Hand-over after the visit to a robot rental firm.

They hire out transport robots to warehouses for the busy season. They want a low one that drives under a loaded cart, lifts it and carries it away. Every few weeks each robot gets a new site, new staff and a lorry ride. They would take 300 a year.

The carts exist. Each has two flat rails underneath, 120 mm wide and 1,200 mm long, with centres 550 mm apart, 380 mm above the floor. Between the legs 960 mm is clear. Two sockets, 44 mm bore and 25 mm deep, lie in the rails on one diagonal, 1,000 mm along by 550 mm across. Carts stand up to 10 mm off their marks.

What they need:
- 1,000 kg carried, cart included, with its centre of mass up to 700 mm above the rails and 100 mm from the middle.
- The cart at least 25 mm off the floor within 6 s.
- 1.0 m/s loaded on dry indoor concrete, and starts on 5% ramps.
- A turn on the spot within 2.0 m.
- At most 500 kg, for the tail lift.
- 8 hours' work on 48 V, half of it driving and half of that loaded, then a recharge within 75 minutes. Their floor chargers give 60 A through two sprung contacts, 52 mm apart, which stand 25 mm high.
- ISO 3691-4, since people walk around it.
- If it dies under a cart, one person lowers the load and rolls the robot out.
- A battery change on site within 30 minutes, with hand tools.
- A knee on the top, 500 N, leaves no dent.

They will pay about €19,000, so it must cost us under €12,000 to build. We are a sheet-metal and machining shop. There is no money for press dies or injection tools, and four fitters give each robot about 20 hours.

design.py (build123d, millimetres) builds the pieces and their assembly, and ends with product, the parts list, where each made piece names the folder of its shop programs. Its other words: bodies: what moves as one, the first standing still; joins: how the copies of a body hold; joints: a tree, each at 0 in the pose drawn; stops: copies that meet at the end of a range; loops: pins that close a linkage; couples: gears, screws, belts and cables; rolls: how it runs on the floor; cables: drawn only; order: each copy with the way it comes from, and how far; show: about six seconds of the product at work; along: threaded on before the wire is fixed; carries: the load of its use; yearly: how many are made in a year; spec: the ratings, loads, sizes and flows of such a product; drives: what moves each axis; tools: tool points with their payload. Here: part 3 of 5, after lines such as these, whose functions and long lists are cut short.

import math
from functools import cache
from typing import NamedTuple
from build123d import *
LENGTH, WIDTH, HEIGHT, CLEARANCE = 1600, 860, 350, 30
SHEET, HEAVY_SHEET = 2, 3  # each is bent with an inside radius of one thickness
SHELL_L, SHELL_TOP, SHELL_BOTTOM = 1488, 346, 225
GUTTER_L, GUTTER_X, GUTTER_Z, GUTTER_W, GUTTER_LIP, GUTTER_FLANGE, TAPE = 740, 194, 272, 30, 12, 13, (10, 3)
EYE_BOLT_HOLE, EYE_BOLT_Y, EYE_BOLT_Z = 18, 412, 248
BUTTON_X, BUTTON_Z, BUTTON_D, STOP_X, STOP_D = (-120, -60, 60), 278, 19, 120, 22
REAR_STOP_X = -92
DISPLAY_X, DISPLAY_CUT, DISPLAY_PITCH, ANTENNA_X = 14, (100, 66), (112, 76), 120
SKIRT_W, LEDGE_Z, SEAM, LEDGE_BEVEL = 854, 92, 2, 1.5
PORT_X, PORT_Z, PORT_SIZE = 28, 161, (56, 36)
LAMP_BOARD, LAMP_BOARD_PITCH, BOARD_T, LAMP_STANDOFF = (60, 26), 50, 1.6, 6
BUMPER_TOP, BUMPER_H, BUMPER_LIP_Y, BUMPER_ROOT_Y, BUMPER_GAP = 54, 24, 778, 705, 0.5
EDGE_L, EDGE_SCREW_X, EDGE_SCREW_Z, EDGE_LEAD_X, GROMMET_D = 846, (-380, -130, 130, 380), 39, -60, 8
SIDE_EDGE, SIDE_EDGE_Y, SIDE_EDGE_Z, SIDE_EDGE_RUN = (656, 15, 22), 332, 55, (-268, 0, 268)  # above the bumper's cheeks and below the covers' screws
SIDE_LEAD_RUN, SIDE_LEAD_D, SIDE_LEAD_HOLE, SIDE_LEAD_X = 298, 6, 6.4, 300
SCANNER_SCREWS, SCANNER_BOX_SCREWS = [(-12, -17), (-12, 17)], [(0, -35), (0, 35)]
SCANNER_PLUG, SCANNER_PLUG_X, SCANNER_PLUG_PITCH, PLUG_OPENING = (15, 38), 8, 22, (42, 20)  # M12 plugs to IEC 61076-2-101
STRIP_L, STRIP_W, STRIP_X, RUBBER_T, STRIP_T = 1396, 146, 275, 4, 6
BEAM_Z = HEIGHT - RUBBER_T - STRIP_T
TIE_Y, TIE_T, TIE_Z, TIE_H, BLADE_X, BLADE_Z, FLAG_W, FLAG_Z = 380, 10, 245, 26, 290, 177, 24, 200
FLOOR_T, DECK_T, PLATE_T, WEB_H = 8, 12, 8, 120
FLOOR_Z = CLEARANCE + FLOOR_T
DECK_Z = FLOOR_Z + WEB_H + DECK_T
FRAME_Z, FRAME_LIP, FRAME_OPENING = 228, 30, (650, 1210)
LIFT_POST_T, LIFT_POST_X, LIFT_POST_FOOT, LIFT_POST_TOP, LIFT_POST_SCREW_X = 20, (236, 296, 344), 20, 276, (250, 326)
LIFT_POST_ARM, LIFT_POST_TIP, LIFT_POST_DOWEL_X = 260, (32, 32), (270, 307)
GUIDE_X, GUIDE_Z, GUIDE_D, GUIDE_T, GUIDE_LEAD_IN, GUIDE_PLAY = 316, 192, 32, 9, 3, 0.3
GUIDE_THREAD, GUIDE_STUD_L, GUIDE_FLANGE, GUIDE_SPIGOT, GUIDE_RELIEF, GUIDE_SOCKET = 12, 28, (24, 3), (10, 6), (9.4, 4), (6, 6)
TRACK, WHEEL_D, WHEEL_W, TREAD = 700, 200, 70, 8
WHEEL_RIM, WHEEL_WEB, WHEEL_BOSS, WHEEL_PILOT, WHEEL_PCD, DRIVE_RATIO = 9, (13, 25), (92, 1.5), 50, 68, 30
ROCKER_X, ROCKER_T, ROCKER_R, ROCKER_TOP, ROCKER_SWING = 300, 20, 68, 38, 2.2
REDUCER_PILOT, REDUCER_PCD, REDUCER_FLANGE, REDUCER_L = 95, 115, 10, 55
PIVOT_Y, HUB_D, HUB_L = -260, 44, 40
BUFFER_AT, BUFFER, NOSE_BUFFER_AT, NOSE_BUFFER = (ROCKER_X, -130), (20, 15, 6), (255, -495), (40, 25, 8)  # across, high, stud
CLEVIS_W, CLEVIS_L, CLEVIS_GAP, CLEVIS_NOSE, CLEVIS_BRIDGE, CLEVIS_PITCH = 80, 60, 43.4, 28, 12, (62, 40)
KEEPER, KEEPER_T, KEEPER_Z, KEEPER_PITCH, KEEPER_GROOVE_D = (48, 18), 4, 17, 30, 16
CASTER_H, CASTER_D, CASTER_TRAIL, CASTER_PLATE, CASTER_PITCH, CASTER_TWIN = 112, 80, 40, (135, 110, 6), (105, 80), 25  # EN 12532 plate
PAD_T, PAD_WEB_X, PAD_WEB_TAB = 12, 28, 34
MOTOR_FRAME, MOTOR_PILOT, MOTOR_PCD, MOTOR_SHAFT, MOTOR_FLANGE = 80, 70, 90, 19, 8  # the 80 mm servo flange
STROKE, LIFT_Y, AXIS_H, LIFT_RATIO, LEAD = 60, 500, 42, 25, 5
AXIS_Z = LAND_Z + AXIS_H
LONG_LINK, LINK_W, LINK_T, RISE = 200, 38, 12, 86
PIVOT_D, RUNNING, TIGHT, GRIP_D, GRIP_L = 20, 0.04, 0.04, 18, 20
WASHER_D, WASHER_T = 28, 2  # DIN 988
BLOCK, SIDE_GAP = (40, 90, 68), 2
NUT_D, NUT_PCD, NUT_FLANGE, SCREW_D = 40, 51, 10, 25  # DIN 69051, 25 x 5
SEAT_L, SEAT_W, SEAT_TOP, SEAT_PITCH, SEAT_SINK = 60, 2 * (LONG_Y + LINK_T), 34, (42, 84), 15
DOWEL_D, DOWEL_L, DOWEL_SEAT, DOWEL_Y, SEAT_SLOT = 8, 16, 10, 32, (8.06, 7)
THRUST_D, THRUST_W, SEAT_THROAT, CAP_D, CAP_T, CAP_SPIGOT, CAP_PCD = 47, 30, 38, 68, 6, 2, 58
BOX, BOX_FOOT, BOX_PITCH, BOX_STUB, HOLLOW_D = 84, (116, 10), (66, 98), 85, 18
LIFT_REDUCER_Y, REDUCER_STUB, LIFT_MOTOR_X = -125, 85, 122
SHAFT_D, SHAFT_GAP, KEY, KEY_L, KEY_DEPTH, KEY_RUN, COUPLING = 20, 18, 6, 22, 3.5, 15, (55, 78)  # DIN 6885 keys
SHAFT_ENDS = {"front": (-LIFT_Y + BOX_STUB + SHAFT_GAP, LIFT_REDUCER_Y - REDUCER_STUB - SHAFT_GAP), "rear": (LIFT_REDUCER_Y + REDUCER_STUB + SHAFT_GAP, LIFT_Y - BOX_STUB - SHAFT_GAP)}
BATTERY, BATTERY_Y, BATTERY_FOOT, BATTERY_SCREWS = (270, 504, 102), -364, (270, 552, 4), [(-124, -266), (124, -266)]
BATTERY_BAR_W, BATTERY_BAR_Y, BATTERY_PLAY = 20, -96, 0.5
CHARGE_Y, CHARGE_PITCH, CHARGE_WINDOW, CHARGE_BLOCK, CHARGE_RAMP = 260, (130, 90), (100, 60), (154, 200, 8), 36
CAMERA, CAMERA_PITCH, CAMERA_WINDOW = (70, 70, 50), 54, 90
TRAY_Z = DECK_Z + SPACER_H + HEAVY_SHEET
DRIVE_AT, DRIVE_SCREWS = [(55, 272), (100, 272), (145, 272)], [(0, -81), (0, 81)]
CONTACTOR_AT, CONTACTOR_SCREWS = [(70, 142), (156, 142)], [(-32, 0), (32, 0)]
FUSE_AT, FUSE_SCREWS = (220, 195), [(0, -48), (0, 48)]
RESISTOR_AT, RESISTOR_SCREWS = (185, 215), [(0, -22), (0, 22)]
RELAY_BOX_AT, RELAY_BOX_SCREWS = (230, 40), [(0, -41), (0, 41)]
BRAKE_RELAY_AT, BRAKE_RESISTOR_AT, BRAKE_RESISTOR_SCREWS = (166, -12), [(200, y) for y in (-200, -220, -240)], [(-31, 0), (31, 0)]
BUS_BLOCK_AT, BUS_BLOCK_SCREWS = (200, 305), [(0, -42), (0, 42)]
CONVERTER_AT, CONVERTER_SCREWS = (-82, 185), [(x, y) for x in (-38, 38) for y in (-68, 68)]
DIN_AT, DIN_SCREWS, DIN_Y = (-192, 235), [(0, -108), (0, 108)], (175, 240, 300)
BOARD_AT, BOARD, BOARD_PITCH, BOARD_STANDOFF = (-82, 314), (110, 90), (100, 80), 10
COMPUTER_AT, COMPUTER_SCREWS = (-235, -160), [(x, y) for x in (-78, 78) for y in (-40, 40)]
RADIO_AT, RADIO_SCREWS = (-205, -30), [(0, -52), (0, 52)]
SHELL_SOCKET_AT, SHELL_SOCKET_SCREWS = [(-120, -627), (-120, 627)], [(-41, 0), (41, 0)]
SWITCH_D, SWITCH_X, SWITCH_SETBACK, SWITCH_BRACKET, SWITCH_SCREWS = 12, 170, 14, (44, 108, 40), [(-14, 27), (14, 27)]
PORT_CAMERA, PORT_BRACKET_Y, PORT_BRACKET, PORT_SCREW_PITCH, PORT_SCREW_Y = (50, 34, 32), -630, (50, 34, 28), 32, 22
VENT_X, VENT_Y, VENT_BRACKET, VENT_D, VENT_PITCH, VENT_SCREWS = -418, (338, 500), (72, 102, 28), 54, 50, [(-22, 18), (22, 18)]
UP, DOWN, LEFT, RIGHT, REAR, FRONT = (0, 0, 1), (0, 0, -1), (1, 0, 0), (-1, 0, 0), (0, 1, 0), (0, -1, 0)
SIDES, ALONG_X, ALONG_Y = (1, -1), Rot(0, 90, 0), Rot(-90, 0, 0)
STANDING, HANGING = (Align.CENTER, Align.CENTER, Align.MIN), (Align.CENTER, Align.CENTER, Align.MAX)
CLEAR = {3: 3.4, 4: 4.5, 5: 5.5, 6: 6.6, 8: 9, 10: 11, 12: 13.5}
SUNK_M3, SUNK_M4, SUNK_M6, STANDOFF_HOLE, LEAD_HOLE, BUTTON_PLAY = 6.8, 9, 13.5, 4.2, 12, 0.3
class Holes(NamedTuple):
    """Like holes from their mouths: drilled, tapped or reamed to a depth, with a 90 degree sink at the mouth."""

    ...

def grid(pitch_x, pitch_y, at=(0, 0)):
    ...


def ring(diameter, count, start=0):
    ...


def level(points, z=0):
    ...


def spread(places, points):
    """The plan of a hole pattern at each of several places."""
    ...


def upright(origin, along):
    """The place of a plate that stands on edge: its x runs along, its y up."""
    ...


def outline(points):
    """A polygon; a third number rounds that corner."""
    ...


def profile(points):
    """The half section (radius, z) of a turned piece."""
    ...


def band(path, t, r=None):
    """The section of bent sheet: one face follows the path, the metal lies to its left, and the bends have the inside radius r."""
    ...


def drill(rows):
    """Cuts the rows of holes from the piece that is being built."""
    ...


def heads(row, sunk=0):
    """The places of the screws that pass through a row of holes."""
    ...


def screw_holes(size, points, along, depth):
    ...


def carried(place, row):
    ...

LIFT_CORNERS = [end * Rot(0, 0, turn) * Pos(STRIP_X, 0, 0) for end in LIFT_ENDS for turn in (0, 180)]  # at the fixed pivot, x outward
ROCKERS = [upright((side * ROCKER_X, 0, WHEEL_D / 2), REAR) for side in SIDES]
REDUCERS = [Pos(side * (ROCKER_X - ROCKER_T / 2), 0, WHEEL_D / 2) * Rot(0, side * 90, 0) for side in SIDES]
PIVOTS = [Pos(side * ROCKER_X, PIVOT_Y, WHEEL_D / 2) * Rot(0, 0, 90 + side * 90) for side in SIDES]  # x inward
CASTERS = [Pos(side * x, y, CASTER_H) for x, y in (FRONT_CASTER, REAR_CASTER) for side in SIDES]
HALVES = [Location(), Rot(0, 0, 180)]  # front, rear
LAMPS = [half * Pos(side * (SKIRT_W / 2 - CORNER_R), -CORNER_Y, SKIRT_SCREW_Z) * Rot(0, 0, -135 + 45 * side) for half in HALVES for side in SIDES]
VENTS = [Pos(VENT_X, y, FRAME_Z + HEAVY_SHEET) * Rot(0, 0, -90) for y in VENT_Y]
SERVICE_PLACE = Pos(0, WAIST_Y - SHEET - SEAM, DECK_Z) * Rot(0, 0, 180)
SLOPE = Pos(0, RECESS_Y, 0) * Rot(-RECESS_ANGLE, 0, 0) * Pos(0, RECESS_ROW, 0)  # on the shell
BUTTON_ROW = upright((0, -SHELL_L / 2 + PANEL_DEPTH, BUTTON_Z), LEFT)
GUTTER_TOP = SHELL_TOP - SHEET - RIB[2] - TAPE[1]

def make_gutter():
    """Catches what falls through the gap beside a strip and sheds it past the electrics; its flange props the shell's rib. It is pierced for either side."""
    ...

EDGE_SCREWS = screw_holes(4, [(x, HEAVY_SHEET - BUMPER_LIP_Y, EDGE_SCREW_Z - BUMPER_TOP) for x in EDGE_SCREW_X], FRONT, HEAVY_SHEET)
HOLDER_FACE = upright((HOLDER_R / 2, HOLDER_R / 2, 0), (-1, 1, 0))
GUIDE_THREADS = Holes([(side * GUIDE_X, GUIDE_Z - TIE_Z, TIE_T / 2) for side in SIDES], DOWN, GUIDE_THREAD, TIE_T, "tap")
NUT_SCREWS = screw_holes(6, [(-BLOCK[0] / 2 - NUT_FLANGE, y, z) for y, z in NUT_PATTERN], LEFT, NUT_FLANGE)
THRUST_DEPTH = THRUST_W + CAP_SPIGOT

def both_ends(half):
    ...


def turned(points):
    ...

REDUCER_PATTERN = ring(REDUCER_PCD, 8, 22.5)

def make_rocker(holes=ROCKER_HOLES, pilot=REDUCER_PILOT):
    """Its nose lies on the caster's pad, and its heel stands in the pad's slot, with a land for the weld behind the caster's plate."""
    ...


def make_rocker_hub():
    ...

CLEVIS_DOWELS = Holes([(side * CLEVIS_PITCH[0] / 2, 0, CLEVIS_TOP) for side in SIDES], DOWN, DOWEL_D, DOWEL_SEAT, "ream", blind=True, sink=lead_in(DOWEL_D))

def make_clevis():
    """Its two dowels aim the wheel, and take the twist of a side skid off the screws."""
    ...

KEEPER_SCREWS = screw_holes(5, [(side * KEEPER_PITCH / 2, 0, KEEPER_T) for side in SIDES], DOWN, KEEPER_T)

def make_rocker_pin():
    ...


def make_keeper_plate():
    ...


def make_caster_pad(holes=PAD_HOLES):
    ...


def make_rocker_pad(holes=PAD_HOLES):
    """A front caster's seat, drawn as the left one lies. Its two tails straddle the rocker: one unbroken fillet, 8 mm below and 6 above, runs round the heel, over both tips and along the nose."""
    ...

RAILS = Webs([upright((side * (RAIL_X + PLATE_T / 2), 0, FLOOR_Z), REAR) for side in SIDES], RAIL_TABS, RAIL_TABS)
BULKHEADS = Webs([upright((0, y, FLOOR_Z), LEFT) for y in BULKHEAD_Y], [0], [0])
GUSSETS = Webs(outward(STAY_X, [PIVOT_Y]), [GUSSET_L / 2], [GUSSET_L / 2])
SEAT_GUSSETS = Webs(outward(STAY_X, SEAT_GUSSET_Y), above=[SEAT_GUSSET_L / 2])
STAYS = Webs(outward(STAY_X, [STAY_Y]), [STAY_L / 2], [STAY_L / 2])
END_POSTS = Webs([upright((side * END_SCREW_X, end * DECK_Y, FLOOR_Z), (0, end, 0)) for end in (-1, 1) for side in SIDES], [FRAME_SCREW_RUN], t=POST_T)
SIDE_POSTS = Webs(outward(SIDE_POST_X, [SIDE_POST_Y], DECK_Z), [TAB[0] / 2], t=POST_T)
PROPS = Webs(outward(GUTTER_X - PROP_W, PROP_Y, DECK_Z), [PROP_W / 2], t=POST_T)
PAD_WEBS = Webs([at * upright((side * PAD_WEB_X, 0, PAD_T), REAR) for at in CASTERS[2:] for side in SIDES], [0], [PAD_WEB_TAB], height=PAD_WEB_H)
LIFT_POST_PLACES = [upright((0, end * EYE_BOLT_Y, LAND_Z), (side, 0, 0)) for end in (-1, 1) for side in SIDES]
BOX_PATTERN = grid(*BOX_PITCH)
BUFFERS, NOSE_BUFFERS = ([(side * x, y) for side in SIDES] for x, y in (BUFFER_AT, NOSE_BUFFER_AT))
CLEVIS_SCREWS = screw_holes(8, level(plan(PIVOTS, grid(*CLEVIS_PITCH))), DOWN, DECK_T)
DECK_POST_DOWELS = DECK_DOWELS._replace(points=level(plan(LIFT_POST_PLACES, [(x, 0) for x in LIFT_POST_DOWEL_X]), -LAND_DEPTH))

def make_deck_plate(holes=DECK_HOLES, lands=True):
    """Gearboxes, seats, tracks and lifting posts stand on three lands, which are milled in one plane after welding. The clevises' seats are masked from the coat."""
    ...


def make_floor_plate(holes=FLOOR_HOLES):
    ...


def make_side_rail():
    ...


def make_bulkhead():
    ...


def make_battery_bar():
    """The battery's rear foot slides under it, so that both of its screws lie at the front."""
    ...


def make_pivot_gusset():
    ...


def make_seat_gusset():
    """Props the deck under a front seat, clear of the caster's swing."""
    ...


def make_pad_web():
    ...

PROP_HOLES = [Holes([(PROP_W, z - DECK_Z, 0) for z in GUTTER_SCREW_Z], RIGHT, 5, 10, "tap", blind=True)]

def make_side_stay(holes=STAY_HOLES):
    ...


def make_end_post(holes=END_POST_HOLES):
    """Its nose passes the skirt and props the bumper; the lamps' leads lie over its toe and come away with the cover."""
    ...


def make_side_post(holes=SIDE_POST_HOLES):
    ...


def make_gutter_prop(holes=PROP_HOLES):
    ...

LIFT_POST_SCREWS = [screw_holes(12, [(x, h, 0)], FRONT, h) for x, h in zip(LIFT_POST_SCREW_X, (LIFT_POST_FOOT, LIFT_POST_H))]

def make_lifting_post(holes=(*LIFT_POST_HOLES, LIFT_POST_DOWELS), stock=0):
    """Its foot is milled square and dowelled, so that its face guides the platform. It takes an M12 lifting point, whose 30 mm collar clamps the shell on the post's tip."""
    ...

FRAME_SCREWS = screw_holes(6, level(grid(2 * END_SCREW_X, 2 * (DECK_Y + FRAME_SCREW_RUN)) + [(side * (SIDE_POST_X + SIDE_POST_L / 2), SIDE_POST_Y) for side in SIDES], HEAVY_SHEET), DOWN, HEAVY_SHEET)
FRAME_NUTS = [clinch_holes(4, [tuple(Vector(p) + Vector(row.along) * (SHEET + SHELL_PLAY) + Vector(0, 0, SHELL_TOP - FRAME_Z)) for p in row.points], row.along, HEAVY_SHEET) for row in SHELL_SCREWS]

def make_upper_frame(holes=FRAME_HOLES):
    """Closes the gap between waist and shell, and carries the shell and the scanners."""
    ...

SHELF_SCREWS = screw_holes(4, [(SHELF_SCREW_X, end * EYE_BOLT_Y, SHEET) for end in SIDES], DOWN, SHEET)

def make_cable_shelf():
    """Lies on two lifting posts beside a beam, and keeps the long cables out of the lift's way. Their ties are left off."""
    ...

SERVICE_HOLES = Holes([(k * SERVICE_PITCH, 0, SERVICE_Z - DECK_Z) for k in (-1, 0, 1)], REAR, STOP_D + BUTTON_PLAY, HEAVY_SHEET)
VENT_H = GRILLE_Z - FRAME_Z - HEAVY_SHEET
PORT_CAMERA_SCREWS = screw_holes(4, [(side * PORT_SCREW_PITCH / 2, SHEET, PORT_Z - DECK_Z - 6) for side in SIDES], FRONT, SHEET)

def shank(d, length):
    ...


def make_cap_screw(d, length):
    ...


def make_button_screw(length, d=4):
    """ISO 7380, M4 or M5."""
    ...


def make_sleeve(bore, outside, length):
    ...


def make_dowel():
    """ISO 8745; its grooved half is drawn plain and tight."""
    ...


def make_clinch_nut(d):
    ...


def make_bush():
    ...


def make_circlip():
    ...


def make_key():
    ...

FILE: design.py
@cache
def make_panel_nut(bore, across, height):
    with BuildPart() as part:
        with BuildSketch():
            RegularPolygon(across / 2, 6, major_radius=False)
            Circle(bore / 2, mode=Mode.SUBTRACT)
        extrude(amount=-height)
    return part.part


def make_thin_nut():
    """ISO 4035, M12."""
    with BuildPart() as part:
        with BuildSketch():
            RegularPolygon(9, 6, major_radius=False)
            Circle(GUIDE_THREAD / 2, mode=Mode.SUBTRACT)
        extrude(amount=6)
    return part.part


def thrust_race(gap):
    """The raceways of a back-to-back pair, balls left off."""
    return [(17 + gap, THRUST_W), (17 + gap, THRUST_W - 6), (15 + gap, THRUST_W - 8), (15 + gap, 8), (17 + gap, 6), (17 + gap, 0)]


def make_thrust_inner_ring():
    return turned([(PIVOT_D / 2, 0), (PIVOT_D / 2, THRUST_W), *thrust_race(0)])


def make_thrust_outer_ring():
    return turned([(THRUST_D / 2, 0), (THRUST_D / 2, THRUST_W), *thrust_race(0.05)])


def make_lock_nut():
    """KM4, M20 x 1."""
    with BuildPart() as part:
        revolve(profile([(10, 0), (13, 0), (16, 1.7), (16, 6), (10, 6)]), Axis.Z)
        with PolarLocations(16, 4):
            Box(4, 4, 12, mode=Mode.SUBTRACT)
    return part.part


def make_grommet():
    r, lip = GROMMET_D / 2, GROMMET_D / 2 + 1.2
    return turned([(2.2, -1.5), (lip, -1.5), (lip, 0), (r, 0), (r, HEAVY_SHEET), (lip, HEAVY_SHEET), (r, HEAVY_SHEET + 1.5), (2.2, HEAVY_SHEET + 1.5)])


def make_buffer(d, height, stud):
    return turned([(0, 10), (stud / 2, 10), (stud / 2, 0), (d / 2, 0), (d / 2, -height, 2), (0, -height)])


def make_gutter_tape():
    with BuildPart() as part:
        Box(TAPE[0], GUTTER_L, TAPE[1], align=STANDING)
    return part.part


# ==== Bought drives

MOTOR_SCREWS = screw_holes(6, level(ring(MOTOR_PCD, 4, 45), -MOTOR_FLANGE), UP, MOTOR_FLANGE)
STATOR_L, BRAKE_L, ENCODER_L, MOTOR_SHAFT_L = 105, 35, 25, 35
POWER_GLAND, ENCODER_GLAND = (0, MOTOR_FRAME / 2 + 14, -122), (0, MOTOR_FRAME / 2 + 10, -152)  # flying leads, which plug in at the drives


def motor_section(z):
    """The frame's square, relieved at the corners for the flange screws."""
    a, b = MOTOR_FRAME / 2, MOTOR_FRAME / 2 - 15
    quarter = [(a, b, 2), (b, b, 6), (b, a, 2)]
    corners = [(x * c - y * s, x * s + y * c, r) for c, s in ((1, 0), (0, 1), (-1, 0), (0, -1)) for x, y, r in quarter]
    return Plane.XY.offset(z) * outline(corners)


def make_motor_stator():
    with BuildPart() as part:
        with BuildSketch():
            RectangleRounded(MOTOR_FRAME, MOTOR_FRAME, 5)
        extrude(amount=-MOTOR_FLANGE)
        extrude(motor_section(0), amount=-STATOR_L)
        Cylinder((MOTOR_PILOT - 0.04) / 2, 3, align=STANDING)
        Hole(10.05)
        with Locations((0, 0, -STATOR_L / 2)):
            Cylinder(21, STATOR_L - 30, mode=Mode.SUBTRACT)
        drill([MOTOR_SCREWS])
    return part.part


def make_motor_rotor():
    tail, r = -STATOR_L - BRAKE_L - 12, MOTOR_SHAFT / 2
    return turned([(0, tail), (4, tail), (4, tail + 12), (10, tail + 12), (10, 20 - STATOR_L), (20.4, 20 - STATOR_L), (20.4, -20), (10, -20), (10, 3), (r, 3), (r, MOTOR_SHAFT_L - 1), (r - 1, MOTOR_SHAFT_L), (0, MOTOR_SHAFT_L)])


def make_motor_brake():
    with BuildPart() as part:
        extrude(motor_section(-STATOR_L), amount=-BRAKE_L)
        Hole(10.2)
        with Locations(Pos(*POWER_GLAND) * ALONG_Y):
            Cylinder(9, 15, align=HANGING)
    return part.part


def make_motor_encoder():
    with BuildPart() as part:
        extrude(motor_section(-STATOR_L - BRAKE_L), amount=-ENCODER_L)
        with Locations((0, 0, -STATOR_L - BRAKE_L)):
            Cylinder(4.2, 14, align=HANGING, mode=Mode.SUBTRACT)
        with Locations(Pos(*ENCODER_GLAND) * ALONG_Y):
            Cylinder(7, 11, align=HANGING)
    return part.part


REDUCER_SCREWS = screw_holes(8, level(REDUCER_PATTERN, -REDUCER_FLANGE), UP, REDUCER_FLANGE)
REDUCER_MOTOR_THREADS = Holes(level(ring(MOTOR_PCD, 4, 45), -REDUCER_L), UP, 6, 14, "tap", blind=True)
OUTPUT_FACE = TRACK / 2 + WHEEL_WEB[0] - ROCKER_X + ROCKER_T / 2
OUTPUT_THREADS = Holes(level(ring(WHEEL_PCD, 8), OUTPUT_FACE), DOWN, 8, 12, "tap")

WHEEL_INPUT, LIFT_INPUT = Pos(0, 0, -REDUCER_L), Pos(LIFT_MOTOR_X, 0, 0) * Rot(0, -90, 0)
HUB_ROOM, HUB_SLIT, HUB_SEAT = 20, 1.5, (3.5, -13.5, 14)
HUB_SCREW = screw_holes(4, [HUB_SEAT], RIGHT, HUB_SEAT[0])
HUB_THREAD = Holes([(-HUB_SLIT / 2, *HUB_SEAT[1:])], RIGHT, 4, 12, "tap")
HUB_ACCESS = Holes([HUB_SEAT], LEFT, 7.5, MOTOR_FRAME / 2)
BARREL_L, TAPER_BEARING, TAPER_BEARING_Z = OUTPUT_FACE - 13, (50, 80, 20), (11, 32)  # 32010


def make_wheel_reducer_case():
    r = (REDUCER_PILOT - 0.06) / 2
    with BuildPart() as part:
        revolve(profile([(0, -REDUCER_FLANGE), (65, -REDUCER_FLANGE), (65, 0), (r, 0), (r, BARREL_L - 1), (r - 1, BARREL_L), (0, BARREL_L)]), Axis.Z)
        with BuildSketch():
            RectangleRounded(MOTOR_FRAME, MOTOR_FRAME, 5)
        extrude(amount=-REDUCER_L)
        room = [(MOTOR_PILOT / 2, -REDUCER_L), (MOTOR_PILOT / 2, 4 - REDUCER_L), (HUB_ROOM, 4 - REDUCER_L), (HUB_ROOM, -16), (35, -16), (35, TAPER_BEARING_Z[0]), (40, TAPER_BEARING_Z[0]), (40, BARREL_L)]
        revolve(profile([(0, -REDUCER_L), *room, (0, BARREL_L)]), Axis.Z, mode=Mode.SUBTRACT)
        drill([REDUCER_SCREWS, REDUCER_MOTOR_THREADS, carried(WHEEL_INPUT, HUB_ACCESS)])
    return part.part


def clamp_hub():
    """A reducer's slit hub round the motor shaft, drawn from the motor's flange."""
    r, floor = MOTOR_SHAFT / 2, MOTOR_SHAFT_L + 1
    with BuildPart() as part:
        revolve(profile([(r, 5), (17.5, 5), (17.5, floor + 2), (0, floor + 2), (0, floor), (r, floor)]), Axis.Z)
        Box(HUB_SLIT, HUB_ROOM, floor, align=(Align.CENTER, Align.MAX, Align.MIN), mode=Mode.SUBTRACT)
        drill([HUB_SCREW, HUB_THREAD, HUB_ACCESS])
    return part.part


def make_wheel_reducer_sun():
    with BuildPart() as part:
        add(WHEEL_INPUT * clamp_hub())
        revolve(profile([(0, MOTOR_SHAFT_L + 2 - REDUCER_L), (7, MOTOR_SHAFT_L + 2 - REDUCER_L), (7, 6), (0, 6)]), Axis.Z)
    return part.part


def make_wheel_reducer_output():
    hub, pilot = 24.98, (WHEEL_PILOT - 0.04) / 2
    with BuildPart() as part:
        carrier = [(0, 7), (7.5, 7), (7.5, -14), (33, -14), (33, TAPER_BEARING_Z[0] - 1), (hub, TAPER_BEARING_Z[0] - 1), (hub, BARREL_L + 1)]
        revolve(profile([*carrier, (43, BARREL_L + 1), (43, OUTPUT_FACE), (pilot, OUTPUT_FACE), (pilot, OUTPUT_FACE + 7), (pilot - 1, OUTPUT_FACE + 8), (0, OUTPUT_FACE + 8)]), Axis.Z)
        drill([OUTPUT_THREADS])
    return part.part


BOX_SCREWS = screw_holes(8, level(BOX_PATTERN, BOX_FOOT[1] - AXIS_H), DOWN, BOX_FOOT[1])
BEVEL_CONE = [(18, 19), (27, 28), (24, 32.9)]  # teeth left off
LIFT_MOTOR_THREADS = Holes([(LIFT_MOTOR_X, y, z) for y, z in ring(MOTOR_PCD, 4, 45)], RIGHT, 6, 14, "tap", blind=True)


def gear_case():
    with BuildPart() as part:
        Box(BOX, BOX, BOX)
        fillet(part.edges().filter_by(Axis.Y).group_by(Axis.Z)[-1], 10)
        with Locations((0, 0, -AXIS_H)):
            Box(BOX, *BOX_FOOT, align=STANDING)
        Box(BOX - 18, BOX - 18, BOX - 18, mode=Mode.SUBTRACT)
        drill([BOX_SCREWS])
    return part.part


def stub_key(y):
    extrude(Pos(0, y, SHAFT_D / 2 - KEY_DEPTH) * outline([(x, v, KEY / 2 - 0.1) for x, v in ((3, -11), (3, 11), (-3, 11), (-3, -11))]), amount=KEY)


def make_bevel_case():
    with BuildPart() as part:
        add(gear_case())
        revolve(ALONG_Y * profile([(0, BOX / 2), (24, BOX / 2), (24, BOX_STUB - 31), (0, BOX_STUB - 31)]), Axis.Y)
        drill([Holes([(0, BOX_STUB, 0)], FRONT, SHAFT_D + 0.06, BOX_STUB), Holes([(-BOX, 0, 0)], LEFT, 30.06, 2 * BOX)])
    return part.part


def make_bevel_input():
    with BuildPart() as part:
        revolve(ALONG_Y * profile([(0, 19), *BEVEL_CONE, (SHAFT_D / 2, 32), (SHAFT_D / 2, BOX_STUB - 0.5), (SHAFT_D / 2 - 0.5, BOX_STUB), (0, BOX_STUB)]), Axis.Y)
        stub_key(BOX_STUB - KEY_RUN)
    return part.part


def make_bevel_output():
    r, end = HOLLOW_D / 2, BOX / 2 + 2
    with BuildPart() as part:
        revolve(ALONG_X * profile([(r, -end), (15, -end), (15, -32.9), (20, -32.9), (20, -28), (15, -28), (15, 19), *BEVEL_CONE, (15, 32.9), (15, end), (r, end)]), Axis.X)
        Box(2 * end, KEY, r + 2.8, align=STANDING, mode=Mode.SUBTRACT)
    return part.part


def make_lift_reducer_case():
    with BuildPart() as part:
        add(gear_case())
        revolve(ALONG_X * profile([(0, BOX / 2), (32, BOX / 2), (32, 56), (38, 56), (38, LIFT_MOTOR_X), (0, LIFT_MOTOR_X)]), Axis.X)
        with BuildSketch(Plane.YZ.offset(LIFT_MOTOR_X)):
            RectangleRounded(MOTOR_FRAME, MOTOR_FRAME, 5)
        extrude(amount=-25)
        revolve(ALONG_X * profile([(0, 0), (10.1, 0), (10.1, LIFT_MOTOR_X - 40), (HUB_ROOM, LIFT_MOTOR_X - 40), (HUB_ROOM, LIFT_MOTOR_X - 4), (MOTOR_PILOT / 2, LIFT_MOTOR_X - 4), (MOTOR_PILOT / 2, LIFT_MOTOR_X), (0, LIFT_MOTOR_X)]), Axis.X, mode=Mode.SUBTRACT)
        drill([Holes([(0, BOX, 0)], FRONT, SHAFT_D + 0.06, 2 * BOX), LIFT_MOTOR_THREADS, carried(LIFT_INPUT, HUB_ACCESS)])
    return part.part


def make_lift_reducer_input():
    hub = LIFT_MOTOR_X - MOTOR_SHAFT_L - 2
    with BuildPart() as part:
        revolve(ALONG_X * profile([(0, 19), *BEVEL_CONE, (10, 32), (10, hub), (0, hub)]), Axis.X)
        add(LIFT_INPUT * clamp_hub())
    return part.part


def make_lift_reducer_output():
    r, end = SHAFT_D / 2, REDUCER_STUB
    with BuildPart() as part:
        revolve(ALONG_Y * profile([(0, -end), (r - 0.5, -end), (r, 0.5 - end), (r, 19), *BEVEL_CONE, (r, 32), (r, end - 0.5), (r - 0.5, end), (0, end)]), Axis.Y)
        for side in SIDES:
            stub_key(side * (end - KEY_RUN))
    return part.part


COUPLING_HUB = (COUPLING[1] - SHAFT_GAP) / 2


def make_coupling():
    """Two keyed clamp hubs and the elastic spider between their jaws, drawn as one."""
    d, length = COUPLING
    with BuildPart() as part:
        with BuildSketch(Plane.XZ):
            Circle(d / 2)
            Circle(SHAFT_D / 2, mode=Mode.SUBTRACT)
            Rectangle(KEY, SHAFT_D / 2 + 2.8, align=(Align.CENTER, Align.MIN), mode=Mode.SUBTRACT)
        extrude(amount=length / 2, both=True)
        with Locations(*[Rot(0, 45 * k, 0) * Pos(0, 0, d / 2) for k in range(8)]):
            Box(6, SHAFT_GAP - 4, 3, mode=Mode.SUBTRACT)
        with GridLocations(0, length - COUPLING_HUB, 1, 2):
            Box(1.5, COUPLING_HUB, d, align=HANGING, mode=Mode.SUBTRACT)
            with Locations(Pos(0, 0, -20) * ALONG_X):
                Cylinder(3, 22)
                with Locations((0, 0, 9)):
                    Cylinder(5, d, align=STANDING, mode=Mode.SUBTRACT)
    return part.part


THRUST_X = SEAT_L / 2 - THRUST_DEPTH
SCREW_KEY_X = BOX / 2 - KEY_RUN - 3 - STRIP_X


def make_ball_screw():
    """25 x 5 with machined ends, drawn from the fixed pivot."""
    start, shoulder, r, end = 4 - STRIP_X, BOX / 2 + 3 - STRIP_X, (HOLLOW_D - 0.03) / 2, THRUST_X + THRUST_W + 9
    with BuildPart() as part:
        revolve(ALONG_X * profile([(0, start), (r - 1, start), (r, start + 1), (r, shoulder), (SCREW_D / 2, shoulder), (SCREW_D / 2, THRUST_X), (10, THRUST_X), (10, end - 1), (9, end), (0, end)]), Axis.X)
        with BuildSketch(Plane.XY.offset(HOLLOW_D / 2 - KEY_DEPTH)):
            with Locations((SCREW_KEY_X, 0)):
                SlotOverall(KEY_L, KEY)
        extrude(amount=KEY, mode=Mode.SUBTRACT)
    return part.part


def make_ball_nut():
    face, r = -BLOCK[0] / 2, (NUT_D - 0.04) / 2
    with BuildPart() as part:
        revolve(ALONG_X * profile([(SCREW_D / 2 + 0.05, face - NUT_FLANGE), (31, face - NUT_FLANGE), (31, face), (r, face), (r, -face - 1), (r - 1, -face), (SCREW_D / 2 + 0.05, -face)]), Axis.X)
        Box(100, 48, 100, mode=Mode.INTERSECT)
        drill([NUT_SCREWS])
    return part.part


CASTER_SCREWS = screw_holes(10, level(grid(*CASTER_PITCH), -CASTER_PLATE[2]), UP, CASTER_PLATE[2])
CASTER_AXLE = Pos(0, CASTER_TRAIL, CASTER_D / 2 - CASTER_H)


def make_caster_plate():
    with BuildPart() as part:
        with BuildSketch():
            RectangleRounded(*CASTER_PLATE[:2], 8)
        extrude(amount=-CASTER_PLATE[2])
        revolve(profile([(20.05, -16), (42, -16, 3), (42, -6), (26, -6), (26, -12), (20.05, -12)]), Axis.Z)
        drill([CASTER_SCREWS])
    return part.part


def make_caster_fork():
    drop = CASTER_H - CASTER_D / 2
    with BuildPart() as part:
        revolve(profile([(0, -24), (42, -24, 2), (42, -16.05), (20, -16.05), (20, -11.95), (25, -11.95), (25, -7), (0, -7)]), Axis.Z)
        leg = [(-34, -23), (40, -23), (CASTER_TRAIL + 20, -drop - 16, 14), (CASTER_TRAIL - 16, -drop - 16, 14)]
        extrude(Plane.YZ * outline(leg), amount=CASTER_TWIN - 16.2, both=True)
        end = CASTER_TWIN + 12.2
        with Locations(CASTER_AXLE * ALONG_X):
            add(turned(both_ends([(7.48, end), (11, end), (11, end + 3), (0, end + 3)])))
    return part.part


def make_caster_wheel():
    return turned([(7.5, -16), (CASTER_D / 2, -16, 4), (CASTER_D / 2, 16, 4), (30, 16), (28, 12), (7.5, 12)])


# ==== Bought electrics


def case(size, foot, screws, screw=4):
    """A housing on a foot plate."""
    with BuildPart() as part:
        with BuildSketch():
            RectangleRounded(*size[:2], 3)
        extrude(amount=size[2])
        Box(*foot, align=STANDING)
        drill([screw_holes(screw, level(screws, foot[2]), DOWN, foot[2])])
    return part.part


def sockets(points, size):
    with Locations(*points):
        Box(*size, align=STANDING)


FOOT_T = 3
BATTERY_PLUG, BATTERY_PLUG_AT = (110, 24, 44), (-10, -BATTERY[1] / 2 - 12, 30)
BATTERY_SIGNAL, BATTERY_SIGNAL_AT = (16, 24, 44), (-90, -BATTERY[1] / 2 - 12, 30)


def make_battery():
    """Its two-pole plug lies flat on its front, drawn mated, and pulls off sideways."""
    with BuildPart() as part:
        add(case(BATTERY, BATTERY_FOOT, BATTERY_SCREWS, 8))
        for at, size in ((BATTERY_PLUG_AT, BATTERY_PLUG), (BATTERY_SIGNAL_AT, BATTERY_SIGNAL)):
            with Locations(at):
                Box(*size)
        handle = [(-60, 0), (-60, -30, 8), (60, -30, 8), (60, 0), (52, 0), (52, -22), (-52, -22), (-52, 0)]
        extrude(Pos(0, -BATTERY[1] / 2, 72) * outline(handle), amount=10)
    return part.part


DRIVE, DRIVE_SUPPLY = (36, 150, 96), (-11, 79, 34)
DRIVE_SOCKET_Y = {"motor": -60, "encoder": -36, "stop": -12, "bus": 12, "logic": 36, "io": 60}


def make_servo_drive():
    width, length, height = DRIVE
    with BuildPart() as part:
        add(case(DRIVE, (width, length + 24, FOOT_T), DRIVE_SCREWS))
        with Locations((width / 2, 0, height / 2 + FOOT_T)):
            with GridLocations(0, 11, 1, 12):
                Box(16, 6, height - 2 * FOOT_T, mode=Mode.SUBTRACT)
        sockets([(-5, y, height) for y in DRIVE_SOCKET_Y.values()], (18, 22, 6))
        with Locations(DRIVE_SUPPLY):
            Box(12, 6, 22, align=(Align.CENTER, Align.MAX, Align.CENTER))
    return part.part


CONTACTOR_H, STUD_X = 62, 12


def make_contactor():
    with BuildPart() as part:
        Cylinder(25, CONTACTOR_H - 8, align=STANDING)
        Box(76, 22, FOOT_T, align=STANDING)
        with GridLocations(2 * STUD_X, 0, 2, 1):
            Cylinder(7, CONTACTOR_H, align=STANDING)
        drill([screw_holes(4, level(CONTACTOR_SCREWS, FOOT_T), DOWN, FOOT_T)])
    return part.part


FUSE_H, FUSE_STUD_Y = 34, 30


def make_fuse():
    with BuildPart() as part:
        add(case((32, 82, FUSE_H - 10), (32, 108, FOOT_T), FUSE_SCREWS))
        Box(22, 36, FUSE_H - 4, align=STANDING)
        with GridLocations(0, 2 * FUSE_STUD_Y, 1, 2):
            Cylinder(7, FUSE_H, align=STANDING)
    return part.part


def make_resistor():
    return case((18, 32, 16), (18, 54, FOOT_T), RESISTOR_SCREWS)


RELAY_BOX, SHELL_SOCKET, SHELL_PLUG, SHELL_PLUG_PITCH = (60, 70, 50), (70, 30, 22), (14, 14), 22


def make_relay_box():
    return case(RELAY_BOX, (30, 94, FOOT_T), RELAY_BOX_SCREWS)


BRAKE_RELAY, BRAKE_RESISTOR = (50, 70, 50), (50, 16, 16)


def make_brake_relay():
    """At rest it lays the lift motor on its three resistors, and parts it from the drive."""
    return case(BRAKE_RELAY, (30, 94, FOOT_T), RELAY_BOX_SCREWS)


def make_brake_resistor():
    return case(BRAKE_RESISTOR, (72, BRAKE_RESISTOR[1], FOOT_T), BRAKE_RESISTOR_SCREWS)


def make_shell_socket():
    """With the shell's three plugs in it."""
    with BuildPart() as part:
        add(case(SHELL_SOCKET, (94, 14, FOOT_T), SHELL_SOCKET_SCREWS))
        with Locations((0, 0, SHELL_SOCKET[2])):
            with GridLocations(SHELL_PLUG_PITCH, 0, 3, 1):
                Cylinder(SHELL_PLUG[0] / 2, SHELL_PLUG[1], align=STANDING)
    return part.part


BUS_BLOCK = (50, 68, 40)


def make_bus_block():
    with BuildPart() as part:
        add(case(BUS_BLOCK, (24, 96, FOOT_T), BUS_BLOCK_SCREWS))
        with Locations((0, -12, BUS_BLOCK[2])):
            Box(BUS_BLOCK[0], 2, 12, mode=Mode.SUBTRACT)
    return part.part


def finned_case(size, foot, screws, fins):
    with BuildPart() as part:
        add(case(size, foot, screws))
        with Locations((0, 0, size[2])):
            with GridLocations(10, 0, fins, 1):
                Box(6, size[1] - 36, 14, mode=Mode.SUBTRACT)
    return part.part


CONVERTER, COMPUTER, RADIO, COMPUTER_SOCKET_PITCH = (98, 124, 36), (142, 110, 50), (70, 90, 28), 22


def make_converter():
    return finned_case(CONVERTER, (CONVERTER[0], 148, FOOT_T), CONVERTER_SCREWS, 9)


def make_computer():
    with BuildPart() as part:
        add(finned_case(COMPUTER, (168, COMPUTER[1], FOOT_T), COMPUTER_SCREWS, 13))
        sockets([(COMPUTER[0] / 2, k * COMPUTER_SOCKET_PITCH, 18) for k in (-1, 0, 1)], (8, 16, 14))
    return part.part


def make_radio():
    return case(RADIO, (30, 116, FOOT_T), RADIO_SCREWS)


DIN_H = 7.5
DIN_MODULES = {"safety": (90, 68, 80), "switch": (80, 40, 72), "terminals": (56, 62, 44)}


def make_din_rail():
    """EN 60715, 35 x 7.5."""
    with BuildPart() as part:
        half = [(12.5, 1), (12.5, DIN_H), (17.5, DIN_H)]
        extrude(Plane.XZ * band(([(-x, z) for x, z in reversed(half)] + half)[::-1], 1, 0.8), amount=115, both=True)
        drill([screw_holes(4, level(DIN_SCREWS, 1), DOWN, 1)])
    return part.part


def make_din_module(kind):
    width, length, height = DIN_MODULES[kind]
    with BuildPart() as part:
        half = [(17.5, DIN_H), (17.5, DIN_H - 1), (17, DIN_H - 1), (18, 3), (19, 3), (19, 14), (21, 14), (21, 3), (width / 2, 3), (width / 2, 0.7 * height), (width / 2 - 12, 0.7 * height), (width / 2 - 12, height)]
        extrude(Plane.XZ * outline(half + [(-x, z) for x, z in reversed(half)]), amount=length / 2, both=True)
        with Locations((0, 0, 0.7 * height)):
            with GridLocations(width - 12, 7, 2, int(length / 7) - 1):
                Box(5, 4, 12, mode=Mode.SUBTRACT)
    return part.part


CHARGE_H, CHARGE_BAR_X, CHARGE_BAR = 22, 26, (30, 124, 2)
CHARGE_SCREWS = Holes(level(grid(*CHARGE_PITCH), -CHARGE_BLOCK[2]), UP, CLEAR[6], CHARGE_BLOCK[2], sink=SUNK_M6)


def ramped(length, top, height, ramp):
    """The side view of a shoe that a dock's contacts ride up from either end."""
    return Plane.YZ * outline([(-length / 2, top), (ramp - length / 2, top - height), (length / 2 - ramp, top - height), (length / 2, top)])


def make_charge_block():
    """Hangs under the floor, so that a sprung dock meets nothing else, and comes off downward."""
    width, length, height = CHARGE_BLOCK
    with BuildPart() as part:
        extrude(ramped(length, -1, height - 1, CHARGE_RAMP), amount=width / 2, both=True)
        Box(width, length, 1, align=HANGING)
        with BuildSketch():
            RectangleRounded(CHARGE_WINDOW[0] - 2, CHARGE_WINDOW[1] - 2, 5)
        extrude(amount=FLOOR_T + 2)
        with GridLocations(2 * CHARGE_BAR_X, 0, 2, 1):
            Hole(6)
        drill([CHARGE_SCREWS])
    return part.part


def make_charge_bar():
    (width, length, t), back = CHARGE_BAR, -CHARGE_BLOCK[2]
    with BuildPart() as part:
        extrude(ramped(length, back, t, 10), amount=width / 2, both=True)
        with Locations((0, 0, back)):
            Cylinder(6, CHARGE_H - back, align=STANDING)
        extrude(Plane.XY.offset(FLOOR_T + 2) * outline(ring(20, 6)), amount=6)
    return part.part


CAMERA_THREADS = Holes(level(grid(CAMERA_PITCH, CAMERA_PITCH)), UP, 4, 10, "tap", blind=True)


def make_code_camera():
    with BuildPart() as part:
        with BuildSketch():
            RectangleRounded(*CAMERA[:2], 8)
        extrude(amount=CAMERA[2])
        with Locations((0, 0, CAMERA[2])):
            Cylinder(29, 4, align=HANGING, mode=Mode.SUBTRACT)
            Cylinder(11, 4, align=HANGING)
            with Locations((0, 0, -2)):
                with PolarLocations(21, 8):
                    Cylinder(3, 2, align=HANGING)
        drill([CAMERA_THREADS])
    return part.part


PORT_CAMERA_THREADS = Holes([(x, 0, z) for x, _, z in PORT_CAMERA_SCREWS.points], FRONT, 4, 8, "tap", blind=True)


def make_port_camera():
    width, depth, height = PORT_CAMERA
    with BuildPart() as part:
        with BuildSketch(Plane.XZ):
            with Locations((0, PORT_Z - DECK_Z)):
                RectangleRounded(width, height, 6)
        extrude(amount=depth)
        with Locations(*[Pos(side * 11, -depth, PORT_Z - DECK_Z) * ALONG_Y for side in SIDES]):
            Cylinder(7, 2, mode=Mode.SUBTRACT)
        drill([PORT_CAMERA_THREADS])
    return part.part


SCANNER_BODY, SCANNER_HOOD, SCANNER_PANEL, SCANNER_PANEL_Z = (50, 50, 48), (43, 29), (32, 12), -29
SCANNER_THREADS = Holes(level(SCANNER_SCREWS, -SHEET), DOWN, 4, 9, "tap", blind=True)
PLUG_THREAD_D, PLUG_THREAD_L = 12, 8
SCANNER_SOCKETS = Holes([(SCANNER_PLUG_X, side * SCANNER_PLUG_PITCH / 2, -SHEET) for side in SIDES], DOWN, PLUG_THREAD_D, PLUG_THREAD_L + 1)


def make_scanner_body():
    with BuildPart() as part:
        with BuildSketch(Plane.XY.offset(-SHEET)):
            RectangleRounded(*SCANNER_BODY[:2], 8)
        extrude(amount=-SCANNER_BODY[2])
        fillet(part.edges().group_by(Axis.Z)[0], 4)
        with BuildSketch(Plane.YZ.offset(SCANNER_BODY[0] / 2)):
            with Locations((0, SCANNER_PANEL_Z)):
                RectangleRounded(*SCANNER_PANEL, 2)
        extrude(amount=-0.5, mode=Mode.SUBTRACT)
        drill([SCANNER_THREADS, SCANNER_SOCKETS])
    return part.part


def make_scanner_plug():
    (d, length), r = SCANNER_PLUG, PLUG_THREAD_D / 2
    return turned([*shank(PLUG_THREAD_D, PLUG_THREAD_L), (r, 0), (d / 2, 0), (d / 2, 12), (6.5, 13), (6.5, 26), (4, length), (0, length)])


def make_scanner_hood():
    (d, height), top = SCANNER_HOOD, -SHEET - SCANNER_BODY[2]
    return turned([(0, top), (d / 2 - 0.5, top), (d / 2 - 1.5, top - height, 3), (0, top - height)])


EDGE_THREADS = Holes([(x, -BUMPER_LIP_Y, z) for x, _, z in EDGE_SCREWS.points], FRONT, 4, 5, "tap")
EDGE_RAIL_T = 5


def make_edge_rail():
    with BuildPart() as part:
        with Locations((0, -BUMPER_LIP_Y - EDGE_RAIL_T / 2, -BUMPER_H / 2)):
            Box(EDGE_L, EDGE_RAIL_T, BUMPER_H - 6)
        drill([EDGE_THREADS])
    return part.part


def make_safety_edge():
    back, nose, r = -BUMPER_LIP_Y, -LENGTH / 2, BUMPER_H / 2
    with BuildPart() as part:
        section = [(back, 0), (nose, 0, r - 1), (nose, -BUMPER_H, r - 1), (back, -BUMPER_H), (back, 3 - BUMPER_H), (back - EDGE_RAIL_T, 3 - BUMPER_H), (back - EDGE_RAIL_T, -3), (back, -3)]
        extrude(Plane.YZ * outline(section), amount=EDGE_L / 2, both=True)
        with Locations(Pos(0, nose + r - 2, -r) * ALONG_X):
            Cylinder(5, EDGE_L - 6, mode=Mode.SUBTRACT)
    return part.part


SIDE_EDGE_THREADS, SIDE_EDGE_LIP = Holes([(x, 0, 0) for x in SIDE_EDGE_RUN], UP, 4, EDGE_RAIL_T, "tap"), 2.5


def make_side_edge_rail():
    with BuildPart() as part:
        Box(SIDE_EDGE[0], SIDE_EDGE[1] - 2 * SIDE_EDGE_LIP, EDGE_RAIL_T, align=STANDING)
        drill([SIDE_EDGE_THREADS, Holes([(SIDE_LEAD_RUN, 0, 0)], UP, SIDE_LEAD_HOLE, EDGE_RAIL_T)])
    return part.part


def make_side_edge():
    """Its lead leaves by a moulded spigot, which lines the holes in rail and skirt."""
    length, height, t = SIDE_EDGE
    outer, inner = height / 2, height / 2 - SIDE_EDGE_LIP
    with BuildPart() as part:
        section = [(outer, 0), (outer, t, outer - 1), (-outer, t, outer - 1), (-outer, 0), (-inner, 0), (-inner, EDGE_RAIL_T), (inner, EDGE_RAIL_T), (inner, 0)]
        extrude(Plane.YZ * outline(section), amount=length / 2, both=True)
        with Locations(Pos(0, 0, t - outer) * ALONG_X):
            Cylinder(3.5, length - 6, mode=Mode.SUBTRACT)
        with Locations((SIDE_LEAD_RUN, 0, EDGE_RAIL_T + 1)):
            Cylinder(SIDE_LEAD_D / 2, EDGE_RAIL_T + 1 + HEAVY_SHEET, align=HANGING)
    return part.part


BUTTON_DEPTH, STOP_DEPTH, GUARD_T = 34, 44, 2


def make_push_button():
    r = BUTTON_D / 2
    return turned([(0, -BUTTON_DEPTH), (8, -BUTTON_DEPTH), (8, -16), (r, -16), (r, 0), (12, 0), (12, 4), (10, 6), (6.5, 6), (6.5, 1), (0, 1)])


def make_button_cap():
    return turned([(0, 1), (6.4, 1), (6.4, 6.5, 1), (0, 6.5)])


def make_stop_button():
    r = STOP_D / 2
    with BuildPart() as part:
        revolve(profile([(0, -STOP_DEPTH), (10, -STOP_DEPTH), (10, -14), (r, -14), (r, GUARD_T), (15, GUARD_T), (15, 12), (11, 12), (11, 19), (20, 22), (20, 34, 3), (0, 36)]), Axis.Z)
        with Locations((0, 0, 28)):
            with PolarLocations(22.8, 10):
                Cylinder(4, 20, mode=Mode.SUBTRACT)
    return part.part


def make_stop_guard():
    with BuildPart() as part:
        revolve(profile([(STOP_D / 2 + 0.15, 0), (30, 0), (29, 34, 1), (26, 34, 1), (26.5, GUARD_T), (STOP_D / 2 + 0.15, GUARD_T)]), Axis.Z)
        extrude(Plane.YZ * outline([(-24, 38), (-20, 10, 10), (20, 10, 10), (24, 38)]), amount=35, both=True, mode=Mode.SUBTRACT)
    return part.part


ISOLATOR_R, ISOLATOR_NECK, ISOLATOR_NUT_H, BAYONET_D, BAYONET_L, BAYONET_Z = 22, 8, 5, 2.5, 14, -6


def make_isolator():
    r, play = STOP_D / 2, BAYONET_D + 0.3
    with BuildPart() as part:
        revolve(profile([(0, -STOP_DEPTH), (ISOLATOR_R, -STOP_DEPTH, 1), (ISOLATOR_R, -HEAVY_SHEET), (r, -HEAVY_SHEET), (r, ISOLATOR_NECK), (5, ISOLATOR_NECK), (5, -10), (0, -10)]), Axis.Z)
        with Locations((0, 0, BAYONET_Z)):
            Cylinder(BAYONET_L / 2 + 0.5, play, mode=Mode.SUBTRACT)
            Box(play, BAYONET_L + 0.6, ISOLATOR_NECK - BAYONET_Z, align=STANDING, mode=Mode.SUBTRACT)
    return part.part


def make_isolator_key():
    """Its bayonet pin keeps it in the switch while that is on."""
    with BuildPart() as part:
        with BuildSketch(Plane.XY.offset(ISOLATOR_NECK)):
            SlotOverall(36, 10)
        extrude(amount=12)
        with Locations((0, 0, ISOLATOR_NECK)):
            Cylinder(4.9, ISOLATOR_NECK + 9, align=HANGING)
        with Locations((0, 0, BAYONET_Z)):
            Cylinder(BAYONET_D / 2, BAYONET_L, rotation=(0, 90, 0))
    return part.part


def panel_device(front):
    """A 22 mm device with this outline in front of its panel."""
    r = STOP_D / 2
    return turned([(0, -STOP_DEPTH), (10, -STOP_DEPTH), (10, -14), (r, -14), (r, 0), (15, 0), *front])


def make_brake_release():
    with BuildPart() as part:
        add(panel_device([(15, 4), (10, 6), (10, 10), (0, 10)]))
        with Locations((0, 0, 10)):
            Box(3, 18, 12, align=STANDING)
    return part.part


def make_rescue_socket():
    return panel_device([(15, 3), (13, 3), (13, 12, 2), (0, 12)])


DISPLAY_SCREWS = screw_holes(3, level(grid(*DISPLAY_PITCH), 4), DOWN, 4)
DISPLAY_DEPTH = 26


def make_display():
    with BuildPart() as part:
        with BuildSketch():
            RectangleRounded(DISPLAY_PITCH[0] + 10, DISPLAY_PITCH[1] + 10, 4)
        extrude(amount=4)
        Box(DISPLAY_CUT[0] - 1, DISPLAY_CUT[1] - 1, DISPLAY_DEPTH, align=HANGING)
        with Locations((0, 0, 4)):
            Box(96, 56, 1, mode=Mode.SUBTRACT)
        drill([DISPLAY_SCREWS])
    return part.part


SWITCH_L = 45


def make_limit_switch():
    return turned([(0, 2 - SWITCH_SETBACK), (SWITCH_D / 2, 2 - SWITCH_SETBACK), (SWITCH_D / 2, SWITCH_L - SWITCH_SETBACK), (0, SWITCH_L - SWITCH_SETBACK)])


FAN_THREADS = Holes(level(grid(VENT_PITCH, VENT_PITCH)), UP, 4, 8, "tap")
FAN_DEPTH = 25


def make_fan():
    with BuildPart() as part:
        with BuildSketch():
            RectangleRounded(60, 60, 4)
            Circle(28.5, mode=Mode.SUBTRACT)
        extrude(amount=FAN_DEPTH)
        Cylinder(13, FAN_DEPTH - 3, align=STANDING)
        with PolarLocations(20, 4, 45):
            Box(18, 2, 2, align=STANDING)
        with Locations((0, 0, 13)):
            with PolarLocations(19, 7):
                Box(16, 16, 1, rotation=(45, 0, 0))
        drill([FAN_THREADS])
    return part.part


def make_speaker():
    with BuildPart() as part:
        with BuildSketch():
            RectangleRounded(60, 60, 4)
        extrude(amount=8)
        revolve(profile([(0, 8), (27, 8), (17, 16), (17, FAN_DEPTH), (0, FAN_DEPTH)]), Axis.Z)
        revolve(profile([(0, 0), (26, 0), (8, 10), (0, 7)]), Axis.Z, mode=Mode.SUBTRACT)
        drill([FAN_THREADS])
    return part.part


def make_antenna():
    return turned([(0, 12), (LEAD_HOLE / 2, 12), (LEAD_HOLE / 2, 0), (22, 0), (21, -14, 6), (0, -14)])


EARTH_SCREWS = screw_holes(6, [(0, 0, -2)], UP, 2)


def make_earth_strap():
    with BuildPart() as part:
        extrude(Plane.YZ * band([(60, 2 - CLEARANCE), (46, 2 - CLEARANCE), (16, 0), (-12, 0)], 2, 6), amount=12, both=True)
        drill([EARTH_SCREWS])
    return part.part


# ==== Assembly


def across(y, side):
    """On a linkage pin, y from the screw's plane, with z outward."""
    return Pos(0, side * y, 0) * Rot(-side * 90, 0, 0)


def link_place(start, angle, y):
    return start * Pos(0, y, 0) * Rot(90, 0, 0) * Rot(0, 0, angle)


def screws(frames, rows, screw, sunk=0):
    return [frame * at * screw for frame in frames for row in rows for at in heads(row, sunk)]


def clinch_nuts(frames, rows, size=4):
    return [frame * at * Rot(180, 0, 0) * make_clinch_nut(size) for frame in frames for row in rows for at in heads(row, row.depth)]


def pairs(starts, y, piece):
    """The piece on both ends of these pins, in all four linkages."""
    return [corner * start * across(y, side) * piece for corner in LIFT_CORNERS for start in starts for side in SIDES]


def foot_screws(places, points, z, screw):
    return [Pos(*p, z) * screw for p in spread(places, points)]


HERE, DECK, FLOOR, TRAY_PLACE = Location(), Pos(0, 0, DECK_Z), Pos(0, 0, FLOOR_Z), Pos(0, 0, TRAY_Z)
SHELL, FRAME, LEDGE, SKIRT_PLACE, BUMPER = Pos(0, 0, SHELL_TOP), Pos(0, 0, FRAME_Z), Pos(0, 0, LEDGE_Z), Pos(0, 0, CLEARANCE), Pos(0, 0, BUMPER_TOP)
BEAMS = [half * Pos(-STRIP_X, 0, BEAM_Z) for half in HALVES]
SHELVES = [half * Pos(0, 0, LIFT_POST_ARM) for half in HALVES]
TIES = [half * upright((0, -TIE_Y, TIE_Z), LEFT) for half in HALVES]
GUIDE_SEATS = [tie * at for tie in TIES for at in heads(GUIDE_THREADS)]  # on the blades, z toward the posts
GUIDES = [at * Pos(0, 0, EYE_BOLT_Y - TIE_Y - (LIFT_POST_T + TIE_T) / 2 - GUIDE_PLAY - GUIDE_T) for at in GUIDE_SEATS]
ROCKER_PADS = [CASTERS[0], CASTERS[1] * Pos(0, 0, PAD_T) * Rot(0, 180, 0)]
PINS = [half * Pos(STRIP_X, -LIFT_Y, BEAM_Z) for half in HALVES]
BUTTONS = [BUTTON_ROW * Pos(x, 0) for x in BUTTON_X]
STOPS = [BUTTON_ROW * Pos(STOP_X, 0), SHELL * SLOPE * Pos(REAR_STOP_X, 0)]
ANTENNA, DISPLAY = SHELL * SLOPE * Pos(ANTENNA_X, 0) * Rot(180, 0, 0), SHELL * SLOPE * Pos(DISPLAY_X, 0)
ISOLATOR, BRAKE_RELEASE, RESCUE_SOCKET = (SERVICE_PLACE * Pos(*p) * Rot(90, 0, 0) for p in SERVICE_HOLES.points)
SWITCH_NUTS = [*(at * Pos(0, 0, -SHEET) for at in STOPS), ISOLATOR * Pos(0, 0, ISOLATOR_NUT_H), *(at * Pos(0, 0, -HEAVY_SHEET) for at in (BRAKE_RELEASE, RESCUE_SOCKET))]
SHELL_SOCKETS = [Pos(*p, FRAME_Z + HEAVY_SHEET) for p in SHELL_SOCKET_AT]
BEHIND = Pos(0, 0, -SHEET)
LAMP_BOARDS = [lamp * HOLDER_FACE * Pos(0, 0, LAMP_STANDOFF - SHEET) for lamp in LAMPS]
BOARD_PLACE = Pos(*BOARD_AT, TRAY_Z - HEAVY_SHEET + BOARD_STANDOFF)
KEEPERS = [pivot * upright((CLEVIS_W / 2, 0, KEEPER_Z), REAR) for pivot in PIVOTS]
HEADS = [Pos(side * STRIP_X, end * LIFT_Y, AXIS_Z + RISE) * Rot(0, 0, 90 - end * 90) for end in (-1, 1) for side in SIDES]
THRUSTS = [corner * Pos(THRUST_X, 0, 0) * ALONG_X for corner in LIFT_CORNERS]
CAPS = [corner * Pos(SEAT_L / 2, 0, 0) * ALONG_X for corner in LIFT_CORNERS]
FANS = [vent * Pos(0, SHEET, VENT_H) * ALONG_Y for vent in VENTS]
COUPLING_Y = [y + way * SHAFT_GAP / 2 for ends in SHAFT_ENDS.values() for y, way in zip(ends, (-1, 1))]

if __name__ == "__main__":
    cap, button, bush, clip, key = make_cap_screw, make_button_screw, make_bush(), make_circlip(), make_key()

    ball_screw, ball_nut, push_button, washer, dowel = make_ball_screw(), make_ball_nut(), make_push_button(), make_sleeve(PIVOT_D, WASHER_D, WASHER_T), make_dowel()

    def at_each(places, piece):
        return [at * piece for at in places]

    assembly = Compound(children=[
        FLOOR * make_floor_plate(),  # Floor plate-1
        DECK * make_deck_plate(),  # Deck plate-1
        *at_each(RAILS.places, make_side_rail()),  # Side rail
        *at_each(BULKHEADS.places, make_bulkhead()),  # Bulkhead
        FLOOR * Pos(0, BATTERY_BAR_Y, BATTERY_FOOT[2] + BATTERY_PLAY) * make_battery_bar(),  # Battery bar-1
        *at_each(GUSSETS.places, make_pivot_gusset()),  # Pivot gusset
        *at_each(SEAT_GUSSETS.places, make_seat_gusset()),  # Seat gusset
        *at_each(STAYS.places, make_side_stay()),  # Side stay
        *at_each(END_POSTS.places, make_end_post()),  # End post
        *at_each(SIDE_POSTS.places, make_side_post()),  # Side post
        *at_each(PROPS.places, make_gutter_prop()),  # Gutter prop
        *at_each(CASTERS[2:], make_caster_pad()),  # Caster pad
        *at_each(PAD_WEBS.places, make_pad_web()),  # Pad web
        FRAME * make_upper_frame(),  # Upper frame-1
        *clinch_nuts([FRAME], FRAME_NUTS),  # Frame clinch nut
        *screws([FRAME], [FRAME_SCREWS], cap(6, 12)),  # Frame screw
        *at_each(LIFT_POST_PLACES, make_lifting_post()),  # Lifting post
        *screws(LIFT_POST_PLACES, LIFT_POST_SCREWS[:1], cap(12, 30)),  # Post foot screw
        *screws(LIFT_POST_PLACES, LIFT_POST_SCREWS[1:], cap(12, 120)),  # Post screw
        *screws([DECK], [DECK_POST_DOWELS], dowel, DOWEL_SEAT),  # Post dowel
        *at_each(HALVES, make_gutter()),  # Gutter
        *screws(PROPS.places, PROP_HOLES, button(10, 5), -SHEET),  # Gutter screw
        *at_each([half * Pos(GUTTER_X - SHEET - TAPE[0] / 2, 0, GUTTER_TOP) for half in HALVES], make_gutter_tape()),  # Gutter tape
        *at_each(SHELVES, make_cable_shelf()),  # Cable shelf
        *screws(SHELVES, [SHELF_SCREWS], cap(4, 8)),  # Shelf screw

        *at_each(ROCKERS, make_rocker()),  # Rocker
        *at_each(ROCKER_PADS, make_rocker_pad()),  # Rocker pad
        *at_each([at * ALONG_X for at in PIVOTS], make_rocker_hub()),  # Rocker hub
        *[at * Rot(0, side * 90, 0) * Pos(0, 0, -HUB_L / 2) * bush for at in PIVOTS for side in SIDES],  # Rocker bush
        *at_each(PIVOTS, make_clevis()),  # Clevis
        *screws([DECK], [CLEVIS_SCREWS], cap(8, 25)),  # Clevis screw
        *screws(PIVOTS, [CLEVIS_DOWELS], dowel, DOWEL_SEAT),  # Clevis dowel
        *at_each([at * ALONG_X for at in PIVOTS], make_rocker_pin()),  # Rocker pin
        *at_each(KEEPERS, make_keeper_plate()),  # Keeper plate
        *screws(KEEPERS, [KEEPER_SCREWS], cap(5, 12)),  # Keeper screw
        *at_each([Pos(*p, DECK_Z - DECK_T) for p in BUFFERS], make_buffer(*BUFFER)),  # Rocker buffer
        *at_each([Pos(*p, DECK_Z - DECK_T) for p in NOSE_BUFFERS], make_buffer(*NOSE_BUFFER)),  # Nose buffer
        *at_each(REDUCERS, make_wheel_reducer_case()),  # Wheel reducer case
        *at_each(REDUCERS, make_wheel_reducer_sun()),  # Wheel reducer sun
        *at_each(REDUCERS, make_wheel_reducer_output()),  # Wheel reducer output
        *[at * Pos(0, 0, z) * make_sleeve(*TAPER_BEARING) for at in REDUCERS for z in TAPER_BEARING_Z],  # Wheel bearing
